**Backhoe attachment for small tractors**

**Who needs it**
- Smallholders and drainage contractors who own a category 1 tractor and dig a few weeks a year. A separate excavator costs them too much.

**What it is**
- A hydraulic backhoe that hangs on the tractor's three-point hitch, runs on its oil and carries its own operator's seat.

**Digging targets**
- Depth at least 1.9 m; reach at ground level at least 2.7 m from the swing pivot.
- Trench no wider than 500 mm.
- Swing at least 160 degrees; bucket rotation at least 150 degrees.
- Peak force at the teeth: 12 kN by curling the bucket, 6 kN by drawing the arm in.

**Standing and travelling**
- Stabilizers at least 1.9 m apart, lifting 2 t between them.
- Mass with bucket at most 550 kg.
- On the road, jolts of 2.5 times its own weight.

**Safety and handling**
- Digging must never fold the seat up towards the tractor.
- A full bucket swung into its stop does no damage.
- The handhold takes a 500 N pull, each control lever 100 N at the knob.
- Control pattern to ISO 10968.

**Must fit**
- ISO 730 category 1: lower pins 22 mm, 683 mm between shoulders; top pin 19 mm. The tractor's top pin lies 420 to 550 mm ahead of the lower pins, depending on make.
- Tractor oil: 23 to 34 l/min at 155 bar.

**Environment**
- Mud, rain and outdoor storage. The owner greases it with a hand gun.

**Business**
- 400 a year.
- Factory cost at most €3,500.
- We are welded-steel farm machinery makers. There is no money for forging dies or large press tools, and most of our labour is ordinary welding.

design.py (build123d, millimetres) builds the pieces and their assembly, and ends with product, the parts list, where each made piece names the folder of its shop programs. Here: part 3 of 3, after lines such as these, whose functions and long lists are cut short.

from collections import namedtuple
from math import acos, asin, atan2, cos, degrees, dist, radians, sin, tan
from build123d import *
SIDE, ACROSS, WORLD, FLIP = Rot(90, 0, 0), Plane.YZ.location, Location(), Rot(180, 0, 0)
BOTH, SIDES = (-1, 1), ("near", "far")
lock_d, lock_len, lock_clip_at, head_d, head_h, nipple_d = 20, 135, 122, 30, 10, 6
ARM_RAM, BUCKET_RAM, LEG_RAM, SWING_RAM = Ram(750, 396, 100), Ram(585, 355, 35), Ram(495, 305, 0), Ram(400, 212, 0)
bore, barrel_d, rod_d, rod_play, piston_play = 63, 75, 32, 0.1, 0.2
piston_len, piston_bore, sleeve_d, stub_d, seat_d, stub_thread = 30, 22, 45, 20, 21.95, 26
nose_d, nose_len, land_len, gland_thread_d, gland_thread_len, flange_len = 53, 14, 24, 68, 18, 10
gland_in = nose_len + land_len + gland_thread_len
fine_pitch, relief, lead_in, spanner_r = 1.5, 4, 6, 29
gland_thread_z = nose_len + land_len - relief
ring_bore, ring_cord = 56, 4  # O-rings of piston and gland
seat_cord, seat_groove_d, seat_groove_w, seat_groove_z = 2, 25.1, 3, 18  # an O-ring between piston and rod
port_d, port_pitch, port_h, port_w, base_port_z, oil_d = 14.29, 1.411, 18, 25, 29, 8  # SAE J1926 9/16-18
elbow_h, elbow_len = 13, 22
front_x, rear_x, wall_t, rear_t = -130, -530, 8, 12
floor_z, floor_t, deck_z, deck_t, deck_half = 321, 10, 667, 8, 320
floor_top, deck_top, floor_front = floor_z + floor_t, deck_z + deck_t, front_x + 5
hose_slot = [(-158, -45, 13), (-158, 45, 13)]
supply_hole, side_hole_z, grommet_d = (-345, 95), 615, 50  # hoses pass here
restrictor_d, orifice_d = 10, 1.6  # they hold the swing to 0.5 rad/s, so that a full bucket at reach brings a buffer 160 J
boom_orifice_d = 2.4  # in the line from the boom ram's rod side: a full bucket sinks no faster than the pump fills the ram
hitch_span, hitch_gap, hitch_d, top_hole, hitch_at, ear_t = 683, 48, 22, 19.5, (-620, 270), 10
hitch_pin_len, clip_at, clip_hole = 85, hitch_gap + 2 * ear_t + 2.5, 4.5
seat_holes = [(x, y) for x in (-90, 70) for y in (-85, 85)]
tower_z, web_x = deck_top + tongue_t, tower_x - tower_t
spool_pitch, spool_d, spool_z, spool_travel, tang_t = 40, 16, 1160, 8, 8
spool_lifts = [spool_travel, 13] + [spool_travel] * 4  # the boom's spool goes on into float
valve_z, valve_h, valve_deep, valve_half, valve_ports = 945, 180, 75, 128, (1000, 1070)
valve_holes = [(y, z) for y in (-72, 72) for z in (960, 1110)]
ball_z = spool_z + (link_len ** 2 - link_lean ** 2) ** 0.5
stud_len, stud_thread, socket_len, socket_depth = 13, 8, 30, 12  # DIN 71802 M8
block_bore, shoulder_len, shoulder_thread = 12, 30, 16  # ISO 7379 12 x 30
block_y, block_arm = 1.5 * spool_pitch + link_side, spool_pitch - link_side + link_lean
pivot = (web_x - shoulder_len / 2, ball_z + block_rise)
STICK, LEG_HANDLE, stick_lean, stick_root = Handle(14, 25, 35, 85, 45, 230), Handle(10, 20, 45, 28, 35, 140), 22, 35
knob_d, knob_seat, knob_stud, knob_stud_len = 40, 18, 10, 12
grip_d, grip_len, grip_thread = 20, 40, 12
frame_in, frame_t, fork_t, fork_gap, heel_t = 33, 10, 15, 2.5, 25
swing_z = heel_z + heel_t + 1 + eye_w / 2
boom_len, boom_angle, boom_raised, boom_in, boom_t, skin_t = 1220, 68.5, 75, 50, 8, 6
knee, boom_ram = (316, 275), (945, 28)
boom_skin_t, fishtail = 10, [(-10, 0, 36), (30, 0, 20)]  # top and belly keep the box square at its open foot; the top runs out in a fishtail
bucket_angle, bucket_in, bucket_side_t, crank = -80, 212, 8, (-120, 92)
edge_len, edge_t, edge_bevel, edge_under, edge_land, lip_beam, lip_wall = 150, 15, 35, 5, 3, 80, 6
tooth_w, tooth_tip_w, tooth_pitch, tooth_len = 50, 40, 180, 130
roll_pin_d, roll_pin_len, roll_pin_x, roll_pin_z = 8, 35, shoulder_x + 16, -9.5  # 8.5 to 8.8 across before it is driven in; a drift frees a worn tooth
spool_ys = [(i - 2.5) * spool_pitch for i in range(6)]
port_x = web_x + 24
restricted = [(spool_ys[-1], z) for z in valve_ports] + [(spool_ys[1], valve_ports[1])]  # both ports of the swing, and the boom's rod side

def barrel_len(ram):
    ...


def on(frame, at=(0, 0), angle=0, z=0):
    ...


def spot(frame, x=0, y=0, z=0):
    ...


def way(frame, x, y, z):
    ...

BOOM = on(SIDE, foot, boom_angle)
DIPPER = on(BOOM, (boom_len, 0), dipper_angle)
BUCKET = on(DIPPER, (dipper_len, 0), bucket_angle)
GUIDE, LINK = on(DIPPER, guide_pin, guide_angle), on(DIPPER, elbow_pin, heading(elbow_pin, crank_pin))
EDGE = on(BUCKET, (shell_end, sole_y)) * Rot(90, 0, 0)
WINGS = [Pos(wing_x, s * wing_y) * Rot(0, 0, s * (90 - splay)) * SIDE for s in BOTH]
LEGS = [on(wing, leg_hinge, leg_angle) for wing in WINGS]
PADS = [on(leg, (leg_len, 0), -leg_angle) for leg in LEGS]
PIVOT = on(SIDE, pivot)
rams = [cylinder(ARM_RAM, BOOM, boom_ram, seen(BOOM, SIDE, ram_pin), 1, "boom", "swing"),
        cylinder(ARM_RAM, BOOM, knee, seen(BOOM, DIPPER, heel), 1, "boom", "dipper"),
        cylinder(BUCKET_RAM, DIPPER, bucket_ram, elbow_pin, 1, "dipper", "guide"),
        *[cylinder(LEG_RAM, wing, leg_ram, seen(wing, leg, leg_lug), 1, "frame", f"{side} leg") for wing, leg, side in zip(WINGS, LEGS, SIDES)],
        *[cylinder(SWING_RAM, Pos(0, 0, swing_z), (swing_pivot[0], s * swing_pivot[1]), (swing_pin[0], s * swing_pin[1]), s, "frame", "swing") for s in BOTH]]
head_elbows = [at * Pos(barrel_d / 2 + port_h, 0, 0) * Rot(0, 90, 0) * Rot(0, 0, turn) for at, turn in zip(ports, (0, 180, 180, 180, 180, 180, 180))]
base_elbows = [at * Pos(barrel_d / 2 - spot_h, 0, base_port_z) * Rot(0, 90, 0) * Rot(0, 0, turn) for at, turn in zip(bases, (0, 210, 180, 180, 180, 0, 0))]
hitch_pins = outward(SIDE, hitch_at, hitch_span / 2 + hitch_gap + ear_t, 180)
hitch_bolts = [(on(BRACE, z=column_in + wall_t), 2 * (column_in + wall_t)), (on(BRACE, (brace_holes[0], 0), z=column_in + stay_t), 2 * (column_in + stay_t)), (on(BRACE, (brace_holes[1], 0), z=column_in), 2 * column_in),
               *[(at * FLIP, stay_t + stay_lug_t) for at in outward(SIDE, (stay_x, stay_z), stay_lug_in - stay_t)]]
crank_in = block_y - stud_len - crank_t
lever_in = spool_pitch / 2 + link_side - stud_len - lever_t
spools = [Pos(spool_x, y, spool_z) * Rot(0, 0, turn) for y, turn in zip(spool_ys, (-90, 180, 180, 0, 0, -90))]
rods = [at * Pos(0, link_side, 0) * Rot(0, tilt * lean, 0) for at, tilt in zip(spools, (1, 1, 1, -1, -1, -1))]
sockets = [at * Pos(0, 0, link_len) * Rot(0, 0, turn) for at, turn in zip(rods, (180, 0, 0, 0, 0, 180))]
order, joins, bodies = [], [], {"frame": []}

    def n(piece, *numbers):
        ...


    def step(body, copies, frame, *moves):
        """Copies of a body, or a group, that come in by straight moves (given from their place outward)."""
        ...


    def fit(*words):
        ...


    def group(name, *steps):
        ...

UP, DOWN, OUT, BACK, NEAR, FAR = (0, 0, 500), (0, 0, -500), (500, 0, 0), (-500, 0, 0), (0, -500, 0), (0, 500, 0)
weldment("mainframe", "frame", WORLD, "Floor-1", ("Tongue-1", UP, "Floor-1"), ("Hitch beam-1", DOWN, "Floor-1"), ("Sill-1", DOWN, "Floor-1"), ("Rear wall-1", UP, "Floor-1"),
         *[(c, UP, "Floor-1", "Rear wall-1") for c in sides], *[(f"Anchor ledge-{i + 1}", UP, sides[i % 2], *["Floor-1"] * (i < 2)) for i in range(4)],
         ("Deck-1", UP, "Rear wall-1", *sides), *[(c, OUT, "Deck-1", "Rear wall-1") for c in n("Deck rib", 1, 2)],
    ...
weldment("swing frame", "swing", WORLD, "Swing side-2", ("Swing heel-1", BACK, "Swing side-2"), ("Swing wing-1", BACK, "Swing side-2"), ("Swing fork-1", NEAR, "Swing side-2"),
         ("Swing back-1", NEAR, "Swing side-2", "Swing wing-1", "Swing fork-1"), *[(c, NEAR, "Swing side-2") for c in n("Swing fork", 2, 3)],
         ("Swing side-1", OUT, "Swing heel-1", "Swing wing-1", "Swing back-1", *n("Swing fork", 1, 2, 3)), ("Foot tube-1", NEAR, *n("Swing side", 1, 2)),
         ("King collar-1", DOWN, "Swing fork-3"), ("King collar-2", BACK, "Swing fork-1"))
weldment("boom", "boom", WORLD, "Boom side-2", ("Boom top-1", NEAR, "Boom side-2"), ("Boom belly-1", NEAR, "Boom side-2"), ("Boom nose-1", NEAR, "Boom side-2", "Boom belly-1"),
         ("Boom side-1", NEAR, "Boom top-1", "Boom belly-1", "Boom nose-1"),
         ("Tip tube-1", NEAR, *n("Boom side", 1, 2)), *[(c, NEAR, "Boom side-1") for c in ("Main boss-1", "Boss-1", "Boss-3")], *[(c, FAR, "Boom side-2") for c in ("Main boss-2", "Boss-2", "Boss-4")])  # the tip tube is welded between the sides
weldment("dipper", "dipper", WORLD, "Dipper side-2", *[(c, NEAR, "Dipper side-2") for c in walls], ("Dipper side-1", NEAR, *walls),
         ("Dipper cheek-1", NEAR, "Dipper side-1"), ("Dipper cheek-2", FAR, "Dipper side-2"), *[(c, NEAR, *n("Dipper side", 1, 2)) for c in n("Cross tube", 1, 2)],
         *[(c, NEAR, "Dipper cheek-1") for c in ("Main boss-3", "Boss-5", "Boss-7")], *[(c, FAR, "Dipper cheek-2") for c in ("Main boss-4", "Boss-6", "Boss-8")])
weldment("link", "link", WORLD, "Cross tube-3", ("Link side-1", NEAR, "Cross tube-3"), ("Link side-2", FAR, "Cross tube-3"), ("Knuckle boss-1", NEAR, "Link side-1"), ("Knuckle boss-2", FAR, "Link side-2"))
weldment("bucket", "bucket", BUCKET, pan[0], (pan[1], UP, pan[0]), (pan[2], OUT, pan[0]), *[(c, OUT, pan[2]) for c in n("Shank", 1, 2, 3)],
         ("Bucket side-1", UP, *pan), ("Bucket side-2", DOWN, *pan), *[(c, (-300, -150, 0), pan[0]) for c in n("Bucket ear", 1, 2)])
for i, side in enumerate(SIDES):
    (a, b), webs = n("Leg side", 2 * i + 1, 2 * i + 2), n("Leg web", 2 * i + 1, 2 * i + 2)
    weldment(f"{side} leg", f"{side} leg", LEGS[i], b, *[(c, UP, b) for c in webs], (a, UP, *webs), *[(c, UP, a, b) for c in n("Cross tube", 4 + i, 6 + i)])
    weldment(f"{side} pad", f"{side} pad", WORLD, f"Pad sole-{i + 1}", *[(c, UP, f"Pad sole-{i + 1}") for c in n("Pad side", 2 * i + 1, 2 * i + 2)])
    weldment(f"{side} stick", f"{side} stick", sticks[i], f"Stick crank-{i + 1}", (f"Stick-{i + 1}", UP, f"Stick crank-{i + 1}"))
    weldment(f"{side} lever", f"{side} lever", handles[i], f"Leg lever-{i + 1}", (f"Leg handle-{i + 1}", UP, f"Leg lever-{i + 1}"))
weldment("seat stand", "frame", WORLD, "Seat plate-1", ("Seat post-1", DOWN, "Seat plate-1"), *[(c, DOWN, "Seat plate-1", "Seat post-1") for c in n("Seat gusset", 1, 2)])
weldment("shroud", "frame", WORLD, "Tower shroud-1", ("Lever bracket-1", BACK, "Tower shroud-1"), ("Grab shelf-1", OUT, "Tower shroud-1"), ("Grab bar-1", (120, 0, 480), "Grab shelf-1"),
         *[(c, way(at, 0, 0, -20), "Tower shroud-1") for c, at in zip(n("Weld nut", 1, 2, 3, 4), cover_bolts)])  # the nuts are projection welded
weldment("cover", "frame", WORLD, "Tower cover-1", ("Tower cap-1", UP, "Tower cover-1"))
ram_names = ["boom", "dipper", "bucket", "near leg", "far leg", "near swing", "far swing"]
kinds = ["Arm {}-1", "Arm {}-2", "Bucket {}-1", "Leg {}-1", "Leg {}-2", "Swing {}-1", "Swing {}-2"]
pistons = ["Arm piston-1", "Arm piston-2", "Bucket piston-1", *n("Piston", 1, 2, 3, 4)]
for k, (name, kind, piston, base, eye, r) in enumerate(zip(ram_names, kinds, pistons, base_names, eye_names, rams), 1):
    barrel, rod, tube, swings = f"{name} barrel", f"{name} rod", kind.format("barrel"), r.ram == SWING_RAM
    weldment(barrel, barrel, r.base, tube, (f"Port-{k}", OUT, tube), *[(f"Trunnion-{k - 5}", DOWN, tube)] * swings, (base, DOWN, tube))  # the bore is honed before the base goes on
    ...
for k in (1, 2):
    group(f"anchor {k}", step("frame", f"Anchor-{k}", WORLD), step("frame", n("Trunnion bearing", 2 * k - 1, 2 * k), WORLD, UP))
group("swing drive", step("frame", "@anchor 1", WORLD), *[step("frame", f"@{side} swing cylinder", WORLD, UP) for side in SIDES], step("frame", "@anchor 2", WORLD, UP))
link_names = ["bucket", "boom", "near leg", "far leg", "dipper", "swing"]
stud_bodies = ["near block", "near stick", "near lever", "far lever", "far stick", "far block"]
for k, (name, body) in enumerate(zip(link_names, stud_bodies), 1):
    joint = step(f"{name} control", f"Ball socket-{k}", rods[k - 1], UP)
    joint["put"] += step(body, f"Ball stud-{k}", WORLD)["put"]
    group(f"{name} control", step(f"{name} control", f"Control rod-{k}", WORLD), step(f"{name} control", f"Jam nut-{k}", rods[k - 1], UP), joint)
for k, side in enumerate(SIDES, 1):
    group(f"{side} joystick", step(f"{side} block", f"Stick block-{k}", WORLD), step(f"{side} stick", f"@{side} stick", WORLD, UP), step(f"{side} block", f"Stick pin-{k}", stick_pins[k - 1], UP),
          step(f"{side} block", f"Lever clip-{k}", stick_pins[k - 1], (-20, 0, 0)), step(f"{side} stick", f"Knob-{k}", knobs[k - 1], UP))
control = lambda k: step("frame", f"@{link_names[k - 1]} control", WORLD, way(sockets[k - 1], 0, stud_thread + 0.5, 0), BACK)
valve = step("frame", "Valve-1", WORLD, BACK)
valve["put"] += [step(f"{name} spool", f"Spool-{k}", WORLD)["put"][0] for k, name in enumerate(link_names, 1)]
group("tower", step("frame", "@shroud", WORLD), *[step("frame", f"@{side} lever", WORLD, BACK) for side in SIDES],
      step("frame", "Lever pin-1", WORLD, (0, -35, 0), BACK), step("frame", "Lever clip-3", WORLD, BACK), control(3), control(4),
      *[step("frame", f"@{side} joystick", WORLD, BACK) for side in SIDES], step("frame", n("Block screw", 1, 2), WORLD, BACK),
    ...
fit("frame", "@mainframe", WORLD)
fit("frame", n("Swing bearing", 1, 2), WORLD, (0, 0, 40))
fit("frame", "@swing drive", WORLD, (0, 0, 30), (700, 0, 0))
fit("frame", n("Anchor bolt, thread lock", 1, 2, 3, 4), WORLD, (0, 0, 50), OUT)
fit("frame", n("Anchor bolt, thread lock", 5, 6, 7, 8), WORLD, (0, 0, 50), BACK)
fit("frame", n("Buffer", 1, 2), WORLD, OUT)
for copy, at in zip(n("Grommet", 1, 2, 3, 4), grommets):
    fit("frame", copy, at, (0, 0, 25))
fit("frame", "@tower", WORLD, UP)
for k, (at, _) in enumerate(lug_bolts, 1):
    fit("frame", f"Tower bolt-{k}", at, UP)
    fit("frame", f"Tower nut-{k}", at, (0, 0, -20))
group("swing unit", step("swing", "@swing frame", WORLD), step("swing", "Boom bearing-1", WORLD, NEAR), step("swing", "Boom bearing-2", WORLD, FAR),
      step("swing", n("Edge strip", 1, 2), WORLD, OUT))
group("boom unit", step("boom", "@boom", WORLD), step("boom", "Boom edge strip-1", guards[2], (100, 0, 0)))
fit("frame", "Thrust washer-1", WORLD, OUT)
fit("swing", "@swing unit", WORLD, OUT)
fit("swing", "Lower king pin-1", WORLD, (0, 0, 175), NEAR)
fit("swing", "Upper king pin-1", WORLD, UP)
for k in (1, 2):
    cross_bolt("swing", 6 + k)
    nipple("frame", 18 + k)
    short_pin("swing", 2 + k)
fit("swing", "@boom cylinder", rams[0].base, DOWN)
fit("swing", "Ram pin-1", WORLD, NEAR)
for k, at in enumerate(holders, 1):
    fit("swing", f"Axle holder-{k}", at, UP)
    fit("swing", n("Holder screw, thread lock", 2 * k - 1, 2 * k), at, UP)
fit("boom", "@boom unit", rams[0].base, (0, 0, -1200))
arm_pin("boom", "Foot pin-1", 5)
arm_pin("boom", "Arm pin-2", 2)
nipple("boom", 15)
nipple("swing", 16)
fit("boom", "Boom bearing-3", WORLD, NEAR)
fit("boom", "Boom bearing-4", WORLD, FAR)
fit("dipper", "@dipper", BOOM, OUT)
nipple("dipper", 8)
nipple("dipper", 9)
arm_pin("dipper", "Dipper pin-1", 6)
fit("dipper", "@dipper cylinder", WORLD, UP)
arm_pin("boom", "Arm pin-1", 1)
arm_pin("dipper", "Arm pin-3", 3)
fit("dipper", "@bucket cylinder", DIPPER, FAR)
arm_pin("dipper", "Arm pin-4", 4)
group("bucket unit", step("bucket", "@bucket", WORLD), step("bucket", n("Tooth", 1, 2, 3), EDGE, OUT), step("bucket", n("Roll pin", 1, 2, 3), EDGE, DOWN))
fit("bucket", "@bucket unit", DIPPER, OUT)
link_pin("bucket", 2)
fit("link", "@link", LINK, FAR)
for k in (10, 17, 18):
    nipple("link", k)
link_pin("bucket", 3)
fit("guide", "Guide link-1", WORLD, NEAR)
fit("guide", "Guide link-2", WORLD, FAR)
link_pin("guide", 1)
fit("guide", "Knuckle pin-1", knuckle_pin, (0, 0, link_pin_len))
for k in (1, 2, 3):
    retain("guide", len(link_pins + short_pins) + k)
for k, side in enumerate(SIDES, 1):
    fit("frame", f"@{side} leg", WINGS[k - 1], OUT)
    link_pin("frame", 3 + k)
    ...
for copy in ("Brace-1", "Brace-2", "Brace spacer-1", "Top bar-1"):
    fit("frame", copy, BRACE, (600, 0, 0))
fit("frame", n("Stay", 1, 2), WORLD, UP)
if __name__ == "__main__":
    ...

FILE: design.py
    for k, (copy, (at, _)) in enumerate(zip(n("Top bolt", 1, 2) + ["Bar bolt-1"] + n("Stay bolt", 1, 2), hitch_bolts), 1):
        fit("frame", copy, at, (0, 0, 120))
        fit("frame", f"Hitch nut-{k}", at, (0, 0, -48 if k < 4 else -25), (-80 if k > 3 else 0, 80 if k < 4 else 0, 0))
    for k, at in enumerate(hitch_pins, 1):
        fit(f"{SIDES[k - 1]} hitch pin", f"Hitch pin-{k}", at, UP)
        fit(f"{SIDES[k - 1]} hitch pin", f"R-clip-{k}", at, (60, 0, 0))

    group("seat", step("frame", "@seat stand", WORLD), step("frame", "Seat-1", WORLD, UP), step("frame", n("Mounting screw, thread lock", 5, 6, 7, 8), WORLD, DOWN))
    fit("frame", "@seat", WORLD, BACK)
    fit("frame", n("Post bolt", 1, 2), WORLD, (50, 0, 0))
    fit("frame", n("Post nut", 1, 2), WORLD, BACK)
    for copy, move in zip(n("Lock pin", 1, 2), (NEAR, FAR)):
        fit("frame", copy, WORLD, (0, 0, 150), move)  # in under the footrest, from its open side
    fit("frame", n("Lock clip", 1, 2), WORLD, (-70, 0, 0))
    joins += [[f"Swing bearing-{k}", f"Tongue-{k}", "press"] for k in (1, 2)] + [[c, tube, "press"] for c, tube in zip(n("Boom bearing", 1, 2, 3, 4), n("Foot tube", 1, 1) + n("Tip tube", 1, 1))]
    joins += [[c, anchor, "press"] for c, anchor in zip(n("Trunnion bearing", 1, 2, 3, 4), n("Anchor", 1, 1, 2, 2))]
    joins += [[f"Roll pin-{k}", f"{piece}-{k}", "press"] for k in (1, 2, 3) for piece in ("Shank", "Tooth")]
    joins += [[*copies, "clamp"] for copies in zip(n("Edge strip", 1, 2) + ["Boom edge strip-1"], ("Swing fork-2", "Swing wing-1", "Boom top-1"))]
    joins += [[f"Lock pin-{k}", "Deck-1", "rests"] for k in (1, 2)]  # stowed; for transport one goes through the swing forks and one through the raised boom
    joins += [[*copies, "clamp"] for copies in zip(n("R-clip", 1, 2) + n("Lock clip", 1, 2), n("Hitch pin", 1, 2) + n("Lock pin", 1, 2))]

    # How it moves

    def hinge(name, parent, frame, **words):
        return {"name": name, "type": "hinge", "on": parent, "moves": name, "at": spot(frame), "axis": way(frame, 0, 0, 1), **words}

    joints = [hinge("swing", "frame", Pos(0, 0, swing_z), range=[-90, 90]), hinge("boom", "swing", BOOM), hinge("dipper", "boom", DIPPER), hinge("bucket", "dipper", BUCKET),
              hinge("guide", "dipper", GUIDE), hinge("link", "guide", LINK)]
    loops = [{"between": ["link", "bucket"], "at": spot(BUCKET, *crank), "axis": way(BUCKET, 0, 0, 1)}]
    stops = [{"joint": "swing", "at": s * 90, "between": [f"Swing side-{k}", f"Buffer-{k}"]} for k, s in enumerate(BOTH, 1)]
    for k, (side, leg, pad) in enumerate(zip(SIDES, LEGS, PADS), 1):
        joints += [hinge(f"{side} leg", "frame", leg), hinge(f"{side} pad", f"{side} leg", pad, range=[-28, 135.5], holds_by="hand")]  # a pad hangs free and lies flat on the ground
        stops += [{"joint": f"{side} pad", "at": at, "between": [f"Leg side-{2 * k}", f"Pad sole-{k}"]} for at in joints[-1]["range"]]
    joints += [hinge(f"{side} hitch pin", "frame", at * Pos(0, 0, -clip_at / 2), holds_by="hand") for side, at in zip(SIDES, hitch_pins)]  # loose in its ears
    for k, (name, piston, r) in enumerate(zip(ram_names, pistons, rams), 1):
        slide = {"name": f"{name} ram", "type": "slide", "on": f"{name} barrel", "moves": f"{name} rod", "at": spot(r.piston), "axis": way(r.base, 0, 0, 1),
                 "holds_by": [f"Piston seal-{k}", kinds[k - 1].format("barrel")]}  # held by the oil that this seal and the centred spool shut in
        if r.ram != SWING_RAM:  # the buffers end the swing before its cylinders do
            slide["range"] = [-r.out, r.ram.stroke - r.out]
            stops += [{"joint": slide["name"], "at": at, "between": [piston, f"{end}-{k}"]} for at, end in zip(slide["range"], ("Cylinder base", "Gland"))]
        joints += [hinge(f"{name} barrel", r.barrel_body, r.pivot * SIDE), slide]
        loops.append({"between": [f"{name} rod", r.rod_body], "at": spot(r.eye), "axis": way(r.base, 0, 1, 0)})
    for side, s in zip(SIDES, BOTH):
        joints += [hinge(f"{side} block", "frame", on(ACROSS, (s * block_y, ball_z), z=pivot[0])), hinge(f"{side} stick", f"{side} block", on(PIVOT, z=-s * crank_in)), hinge(f"{side} lever", "frame", on(PIVOT, z=-s * lever_in))]
    for k, (name, body) in enumerate(zip(link_names, stud_bodies), 1):
        joints += [{"name": f"{name} spool", "type": "slide", "on": "frame", "moves": f"{name} spool", "at": spot(spools[k - 1]), "axis": (0, 0, 1), "range": [-spool_travel, spool_lifts[k - 1]],
                    "holds_by": ["Valve-1", f"Spool-{k}"]},  # the valve's spring brings the spool back to the middle
                   hinge(f"{name} control", f"{name} spool", rods[k - 1] * SIDE)]  # the rod also rocks a little on its pin when a stick goes cornerwise
        loops.append({"between": [f"{name} control", body], "type": "ball", "at": spot(sockets[k - 1])})

    # Hoses, SAE 100R17: through a list of (body, frame, point, direction). A lever that goes forward or inward lifts its spool, which feeds row 0:
    # boom down, dipper out, swing right, bucket curled, leg down, as in ISO 10968.
    # Those on the boom are 120 longer than drawn, the bucket's 220, for the ends of travel; all are tied in bundles

    def hose(*stations, d=12):
        return {"d": d, "finish": "black rubber", "through": [[body, spot(frame, *at), way(frame, *heads)] for body, frame, at, heads in stations]}

    def valve_port(name, row):
        return "frame", WORLD, (port_x, spool_ys[link_names.index(name)], valve_ports[row]), (1, 0, 0)

    def ram_port(k, head):
        return f"{ram_names[k]} barrel", (head_elbows if head else base_elbows)[k], (-elbow_len, 0, elbow_h), (1, 0, 0)

    lanes = {"bucket": ((-22, 0), (22, 0)), "boom": ((-9, 0), (9, 0)), "dipper": ((22, 13), (-22, 13))}  # across, and up from the first layer

    def into_boom(name, row):
        """Over the swing axis, down through the swing frame and close round the boom's foot, so that neither joint draws the hose tight."""
        start, (lane, layer) = valve_port(name, row), lanes[name][row]
        _, y, z = start[2]
        bends = [((30, 735 + layer), (1, 0, 0)), ((118, 737 + layer), (1, 0, 0)), ((161 + layer, 688), (0, 0, -1)), ((125 + layer, 555), (0, 0, -1)), ((240, 474 + layer), (1, 0, 0))]
        return (start, ("frame", WORLD, (-60, 0.8 * y, z + 15 - y / 5), (1, 0, 0)), ("swing", WORLD, (layer - 25, (lane + y) / 3, 830), (0, 0, -1)),
                *[("swing", WORLD, (x, lane, h), heads) for (x, h), heads in bends], ("boom", BOOM, (150, -25 + layer, -lane), (1, 0, 0)))

    def onto_boom(row, s):
        """Up beside the boom's ram, and over the edge strip onto the boom's top."""
        bends = [((285, 70, hose_z), (0.2, 1, 0)), ((303, 199, hose_z - 4), (0.05, 1, 0)), ((338, 234, hose_z - 4), (1, 0.1, 0)), ((700, 165, hose_z - 4), (1, -0.25, 0))]
        return *into_boom("bucket", row), *[("boom", BOOM, (x, y, s * z), heads) for (x, y, z), heads in bends]

    def round_knee(row, s):
        """Up beside the boom's ram and behind the knee's boss, so that the hose leaves the boom well inside its side plates."""
        bends = [((271, 74, hose_z), (0.2, 1, 0)), ((290, 200, hose_z), (0, 1, 0)), ((284, knee[1], hose_z), (0, 1, 0))]
        return *into_boom("dipper", row), *[("boom", BOOM, (x, y, s * z), heads) for (x, y, z), heads in bends]

    def through_deck(name, row, y):
        start = valve_port(name, row)
        return start, ("frame", WORLD, (-128 + 14 * row, start[2][1], 930), (0, 0, -1)), ("frame", WORLD, (hose_slot[0][0], y, tower_z), (0, 0, -1)), ("frame", WORLD, (hose_slot[0][0], y, 650), (0, 0, -1))

    hose_r, hose_z = barrel_d / 2 + port_h + elbow_h, boom_in - 6
    cables = [hose(*into_boom("boom", 0), ("boom", BOOM, (420, -25, 20), (1, 0, 0)), ram_port(0, False)),
              hose(*into_boom("boom", 1), ram_port(0, True)),
              hose(*round_knee(0, -1), ("dipper barrel", rams[1].base, (48, -24, 15), (0.1, 0.1, 1)), ("dipper barrel", rams[1].base, (hose_r, 0, 330), (0, 0, 1)), ram_port(1, True)),
              hose(*round_knee(1, 1), ram_port(1, False))]
    for row, z in enumerate((38, -38)):
        cables.append(hose(*onto_boom(row, 1 - 2 * row), ("boom", BOOM, (1050, 88 + 7 * row, z), (1, 0, 0)),
                           ("boom", BOOM, (1180 - 6 * row, 100 + 22 * row, z), (1, 0.45, 0)), ("dipper", DIPPER, (-90, 110 + 14 * row, z), (1, 0.6, 0)),
                           *[("bucket barrel", rams[2].base, (hose_r, -18, 30), (0, 0, 1))] * row, ram_port(2, row)))
        for k, s in enumerate(BOTH):
            cables += [hose(*through_deck(f"{SIDES[k]} leg", row, s * (37 + 14 * row)), ("frame", WINGS[k], (-4, side_hole_z, 20 * row - 10), (1, 0, 0)), ram_port(3 + k, row)),
                       hose(*through_deck("swing", row, s * (8 + 14 * row)), ("frame", WORLD, (-290, s * (110 + 20 * (row == k)), 550), (-1, 0, -0.4)),
                            *[(f"{SIDES[k]} swing barrel", rams[5 + k].pivot, (hose_r, 0, -70), (0, 0, 1))] * (row == k), ram_port(5 + k, row == k))]  # cross-connected through a tee at each valve port
    for s in BOTH:
        cables.append(hose(("frame", WORLD, (web_x - 22, s * 110, valve_z - 40), (0, 0, -1)), ("frame", WORLD, (supply_hole[0], s * supply_hole[1], deck_z), (0, 0, -1)),
                           ("frame", WORLD, (rear_x, s * 70, 530), (-1, 0, -0.6)), ("frame", WORLD, (-585, s * 50 - 20, floor_top), (0, 0, -1)),
                           ("frame", WORLD, (-640, s * 40 - 40, 90), (-1, 0, -0.8)), d=19))  # to and from the tractor; they end in quick couplers

    def made(material, finish, names):
        return {name: {"folder": name.lower().replace(" ", "_"), "material": material, "finish": finish} for name in names.split(", ")}

    def thread(male, d, pitch, start, end):
        return {"male": male, "d": d, "pitch": pitch, "from": start, "to": end}

    S355, S235, BLACK, GREY = "structural steel S355", "mild steel S235", "black paint", "dark grey paint"
    pieces = (made(S355, BLACK, "Floor, Deck, Tongue, Frame side, Rear wall, Front wall, Sill, Deck rib, Anchor ledge, Anchor, Frame cheek, Buffer post, Tower lug, Seat column, Hitch beam, Hitch ear, Stay lug, Hitch tie, Brace, Brace spacer, Stay, Seat strap, Seat post, Grab shelf")
              | made(S355, BLACK, "Swing side, Swing fork, Swing heel, Swing wing, Swing back, King collar, Foot tube, Guide link, Link side, Knuckle boss, Short boss, Cross tube, Leg side, Leg web, Pad side")
              | made(S355, BLACK, "Bucket shell, Bucket side, Bucket ear, Lip beam, Arm barrel, Bucket barrel, Leg barrel, Swing barrel, Cylinder base, Swing base, Trunnion, Port, Rod eye, Knuckle eye")
              | made(S355, GREY, "Boom side, Boom top, Boom belly, Boom nose, Tip tube, Dipper side, Dipper cheek, Dipper top, Dipper belly, Dipper end, Boss, Main boss")  # the dipperstick's cross tubes take its grey too
              | made(S235, BLACK, "Toe board, Footrest, Seat plate, Seat gusset, Tower shroud, Tower cover, Tower cap, Grab bar, Lever bracket, Pad sole")
              | made(S235, "zinc steel", "Leg lever, Stick block, Control rod, Axle holder") | made(S355, "zinc steel", "Stick crank, Stick, Leg handle")
              | made("alloy steel 42CrMo4", "zinc steel", "Lower king pin, Upper king pin, Ram pin, Arm pin, Foot pin, Dipper pin, Link pin, Knuckle pin, Short pin, Hitch pin, Lock pin")
              | made(S355, "chrome", "Arm rod, Bucket rod, Leg rod, Swing rod") | made("ductile iron", "blackened steel", "Arm piston, Bucket piston, Piston, Gland")
              | made("wear steel 450 HB", BLACK, "Cutting edge") | made("alloy steel 42CrMo4", BLACK, "Shank, Tooth, Top bar"))
    pieces |= {name: {"bought": size, "finish": "zinc flake"} for name, size in {
        "Top bolt": "ISO4017 M16x110", "Bar bolt": "ISO4017 M16x90", "Stay bolt": "ISO4017 M16x45", "Hitch nut": "ISO7040 M16", "Post bolt": "ISO4017 M12x35", "Post nut": "ISO7040 M12", "Tower bolt": "ISO4017 M10x25",
        "Tower nut": "ISO7040 M10", "Cover screw, thread lock": "ISO4017 M8x16", "Mounting screw, thread lock": "ISO4017 M8x20", "Cross bolt": "ISO4017 M8x60", "Main cross bolt": "ISO4017 M8x70", "Cross nut": "ISO7040 M8",
        "Retainer screw, thread lock": "ISO4017 M8x20", "Piston nut": "ISO10511 M20x1.5", "Jam nut": "ISO4035 M8", "Lever clip": "DIN6799 9", "Spool clip": "DIN6799 5",
        "Anchor bolt, thread lock": "ISO4017 M16x40", "Holder screw, thread lock": "ISO10642 M6x12"}.items()}  # the hitch's bolts are class 10.9, the others 8.8
    steel, rubber, bronze = {"material": "steel", "finish": "zinc steel"}, {"material": "rubber NBR", "finish": "black rubber"}, {"material": "phosphor bronze", "finish": "bronze"}
    weatherproof, wire = {"material": "rubber CR", "finish": "black rubber"}, {"material": "spring steel", "finish": "zinc steel", "flexible": True}
    valve_name = "six-spool open-centre valve, spring centred, 40 l/min, relief 155 bar, port reliefs 172 bar, swing port reliefs 100 bar, anti-cavitation checks on boom and dipper, float position on the boom spool"
    joint_name = f"angle ball joint DIN 71802 M8, stud cut to {stud_thread}, thread lock"
    pieces |= {
        "Swing bearing": {"bought": "bronze bush 40x48x25 with grease grooves and hole", **bronze}, "Boom bearing": {"bought": "bronze bush 32x38x35", **bronze}, "Thrust washer": {"bought": "bronze thrust washer 40x70x10", **bronze},
        "Trunnion bearing": {"bought": "bronze bush 30x38x20, graphite plugged", **bronze},
        "Buffer": {"bought": "rubber stop buffer 63x54, 200 J, 25 kN, with M10 stud", **weatherproof, "threads": [thread(True, 10, 1.5, (0, 0, 0), (0, 0, -20))]},
        "Seat": {"bought": "low-back pan seat, vinyl on a steel pan", "material": "steel", "finish": "black plastic", "grams": 6000, "threads": [thread(False, 8, 1.25, (*at, 0), (*at, 18)) for at in seat_holes]},
        "Valve": {"bought": valve_name, "material": "cast iron", "finish": BLACK, "grams": 16000, "threads": [thread(False, 8, 1.25, (web_x, *at), (web_x - 18, *at)) for at in valve_holes]
                  + [thread(False, restrictor_d, 1, (port_x, *at), (port_x - 10, *at)) for at in restricted]},
        **{name: {"bought": f"orifice plug M10x1, bore {d}, thread lock", **steel, "threads": [thread(True, restrictor_d, 1, (0, 0, 8), (0, 0, 0))]}
           for name, d in (("Restrictor", orifice_d), ("Boom restrictor", boom_orifice_d))},
        "Spool": {"bought": valve_name, "material": "steel", "finish": "chrome"},
        "Ball socket": {"bought": joint_name, **steel, "threads": [thread(False, 8, 1.25, (0, 0, -socket_len), (0, 0, socket_depth + 3 - socket_len))]},
        "Ball stud": {"bought": joint_name, **steel, "threads": [thread(True, 8, 1.25, (0, -stud_len, 0), (0, -stud_len - stud_thread, 0))]},
        "Knob": {"bought": "ball knob 40 with steel stud M10x12, thread lock", "material": "bakelite", "finish": "black plastic", "threads": [thread(True, knob_stud, 1.5, (0, 0, 0), (0, 0, -knob_stud_len))]},
        "Leg knob": {"bought": "cylindrical knob 20x40, M10, thread lock", "material": "bakelite", "finish": "black plastic", "threads": [thread(False, LEG_HANDLE.d, 1.5, (0, 0, 0), (0, 0, grip_thread + 3))]},
        "Block screw": {"bought": "shoulder screw ISO 7379 12x30, M10, class 12.9, thread lock", "material": "steel", "finish": "zinc flake", "threads": [thread(True, 10, 1.5, (0, 0, -shoulder_len), (0, 0, -shoulder_len - shoulder_thread))]},
        "Weld nut": {"bought": "weld nut DIN 929 M8", "material": "mild steel S235", "finish": BLACK, "threads": [thread(False, 8, 1.25, (0, 0, 0), (0, 0, 6.5))]},
        "Grommet": {"bought": "rubber grommet 42x50 for 8 mm plate", **weatherproof},
        "Edge strip": {"bought": f"clip-on edge strip with steel core, for {fork_t} mm plate", **weatherproof}, "Boom edge strip": {"bought": f"clip-on edge strip with steel core, for {boom_skin_t} mm plate", **weatherproof},
        "Roll pin": {"bought": f"slotted spring pin ISO 8752 {roll_pin_d}x{roll_pin_len}", "material": "spring steel", "finish": "zinc flake"},
        "Stick pin": {"bought": "grooved clevis pin 12x82", **steel}, "Lever pin": {"bought": "grooved clevis pin 12x31", **steel}, "Spool pin": {"bought": "grooved clevis pin 6x15", **steel},
        "Retainer": {"bought": "pin retainer, plain eye bolt 10x60", **steel},
        "R-clip": {"bought": f"R-clip DIN 11024, wire 4, for a {hitch_d} pin", **wire}, "Lock clip": {"bought": f"R-clip DIN 11024, wire 4, for a {lock_d} pin", **wire},
        "Elbow": {"bought": "hydraulic elbow 9/16-18, 350 bar", **steel, "threads": [thread(True, port_d, port_pitch, (0, 0, 0), (0, 0, -10))]},  # one piece with its O-ring, washer and lock nut

        "Grease nipple": {"bought": "grease nipple DIN 71412 A M6", **steel, "threads": [thread(True, nipple_d, 1, (0, 0, 0), (0, 0, -5))]},
        "Angle nipple": {"bought": "grease nipple DIN 71412 C M6, 90 degrees", **steel, "threads": [thread(True, nipple_d, 1, (0, 0, 0), (0, 0, -5))]},
        "Piston seal": {"bought": f"ORING {ring_bore}x{ring_cord}", **rubber}, "Gland seal": {"bought": f"ORING {ring_bore}x{ring_cord}", **rubber},
        "Seat seal": {"bought": f"ORING {piston_bore - 0.5}x{seat_cord}", **rubber}, "Back-up ring": {"bought": "back-up ring 56.4x63x1.5, PTFE, cut", "material": "PTFE", "finish": "white plastic", "flexible": True},
        "Rod seal": {"bought": "U-cup rod seal 32x40x6, NBR", **rubber}, "Wiper": {"bought": "rod wiper 32x40x5/8, NBR", **rubber}}
    for kind, ram in {"Arm": ARM_RAM, "Bucket": BUCKET_RAM, "Leg": LEG_RAM, "Swing": SWING_RAM}.items():
        pieces[f"{kind} barrel"]["threads"] = [thread(False, gland_thread_d, fine_pitch, (0, 0, barrel_len(ram)), (0, 0, barrel_len(ram) - gland_thread_len))]
    pieces["Gland"]["threads"] = [thread(True, gland_thread_d, fine_pitch, (0, 0, gland_thread_z), (0, 0, gland_in - relief))]

    product = {
        "name": "Tractor-mounted backhoe attachment", "yearly": 400, "pieces": pieces, "bodies": bodies, "joins": joins, "joints": joints, "stops": stops, "loops": loops, "cables": cables, "order": order,
        "stands": False, "part_of": "tractor",
        "digs": bodies["bucket"] + bodies["near pad"] + bodies["far pad"],
        "carries": [{"on": ["Seat-1"], "newtons": 1200}],
        "spec": {"size": [2980, 2380, 1810], "grams": 590000, "use": "tractor, outdoor",
                 "loads": [{"in": kind.format("barrel"), "bar": 172} for kind in kinds]
                 + [{"on": "Tooth-2", "newtons": 14300, "at": spot(EDGE, edge_len + tooth_len - 5, 0, 3), "way": way(EDGE, -1, 0, 0)}, {"on": "Grab bar-1", "newtons": 500, "way": (-1, 0, 0)}],
                 "work": [{"drive": "bucket ram", "by": "fluid", "out": "bucket", "travel": 175, "rated": 48000}, {"drive": "dipper ram", "by": "fluid", "out": "dipper", "travel": 129, "rated": 48000},
                          {"drive": "boom ram", "by": "fluid", "out": "boom", "travel": 129, "rated": 36000}]},
        "show": [{"move": {"dipper spool": 7, "dipper ram": -200}, "seconds": 0.8},
                 {"move": {"dipper spool": 0}, "seconds": 0.1},
                 {"move": {"bucket spool": -7, "bucket ram": -110}, "seconds": 0.5},
                 {"move": {"bucket spool": 0}, "seconds": 0.1},
                 {"move": {"boom spool": 7, "boom ram": 190}, "seconds": 1.2},
                 {"move": {"boom spool": 0}, "seconds": 0.1},
                 {"move": {"bucket spool": 7, "bucket ram": 190}, "seconds": 1.2},
                 {"move": {"bucket spool": 0}, "seconds": 0.1},
                 {"move": {"boom spool": -7, "boom ram": 20}, "seconds": 1},
                 {"move": {"boom spool": 0}, "seconds": 0.1},
                 {"move": {"swing spool": 7, "swing": -55}, "seconds": 1},
                 {"move": {"swing spool": 0, "bucket spool": -7, "bucket ram": -140}, "seconds": 0.8}],
    }
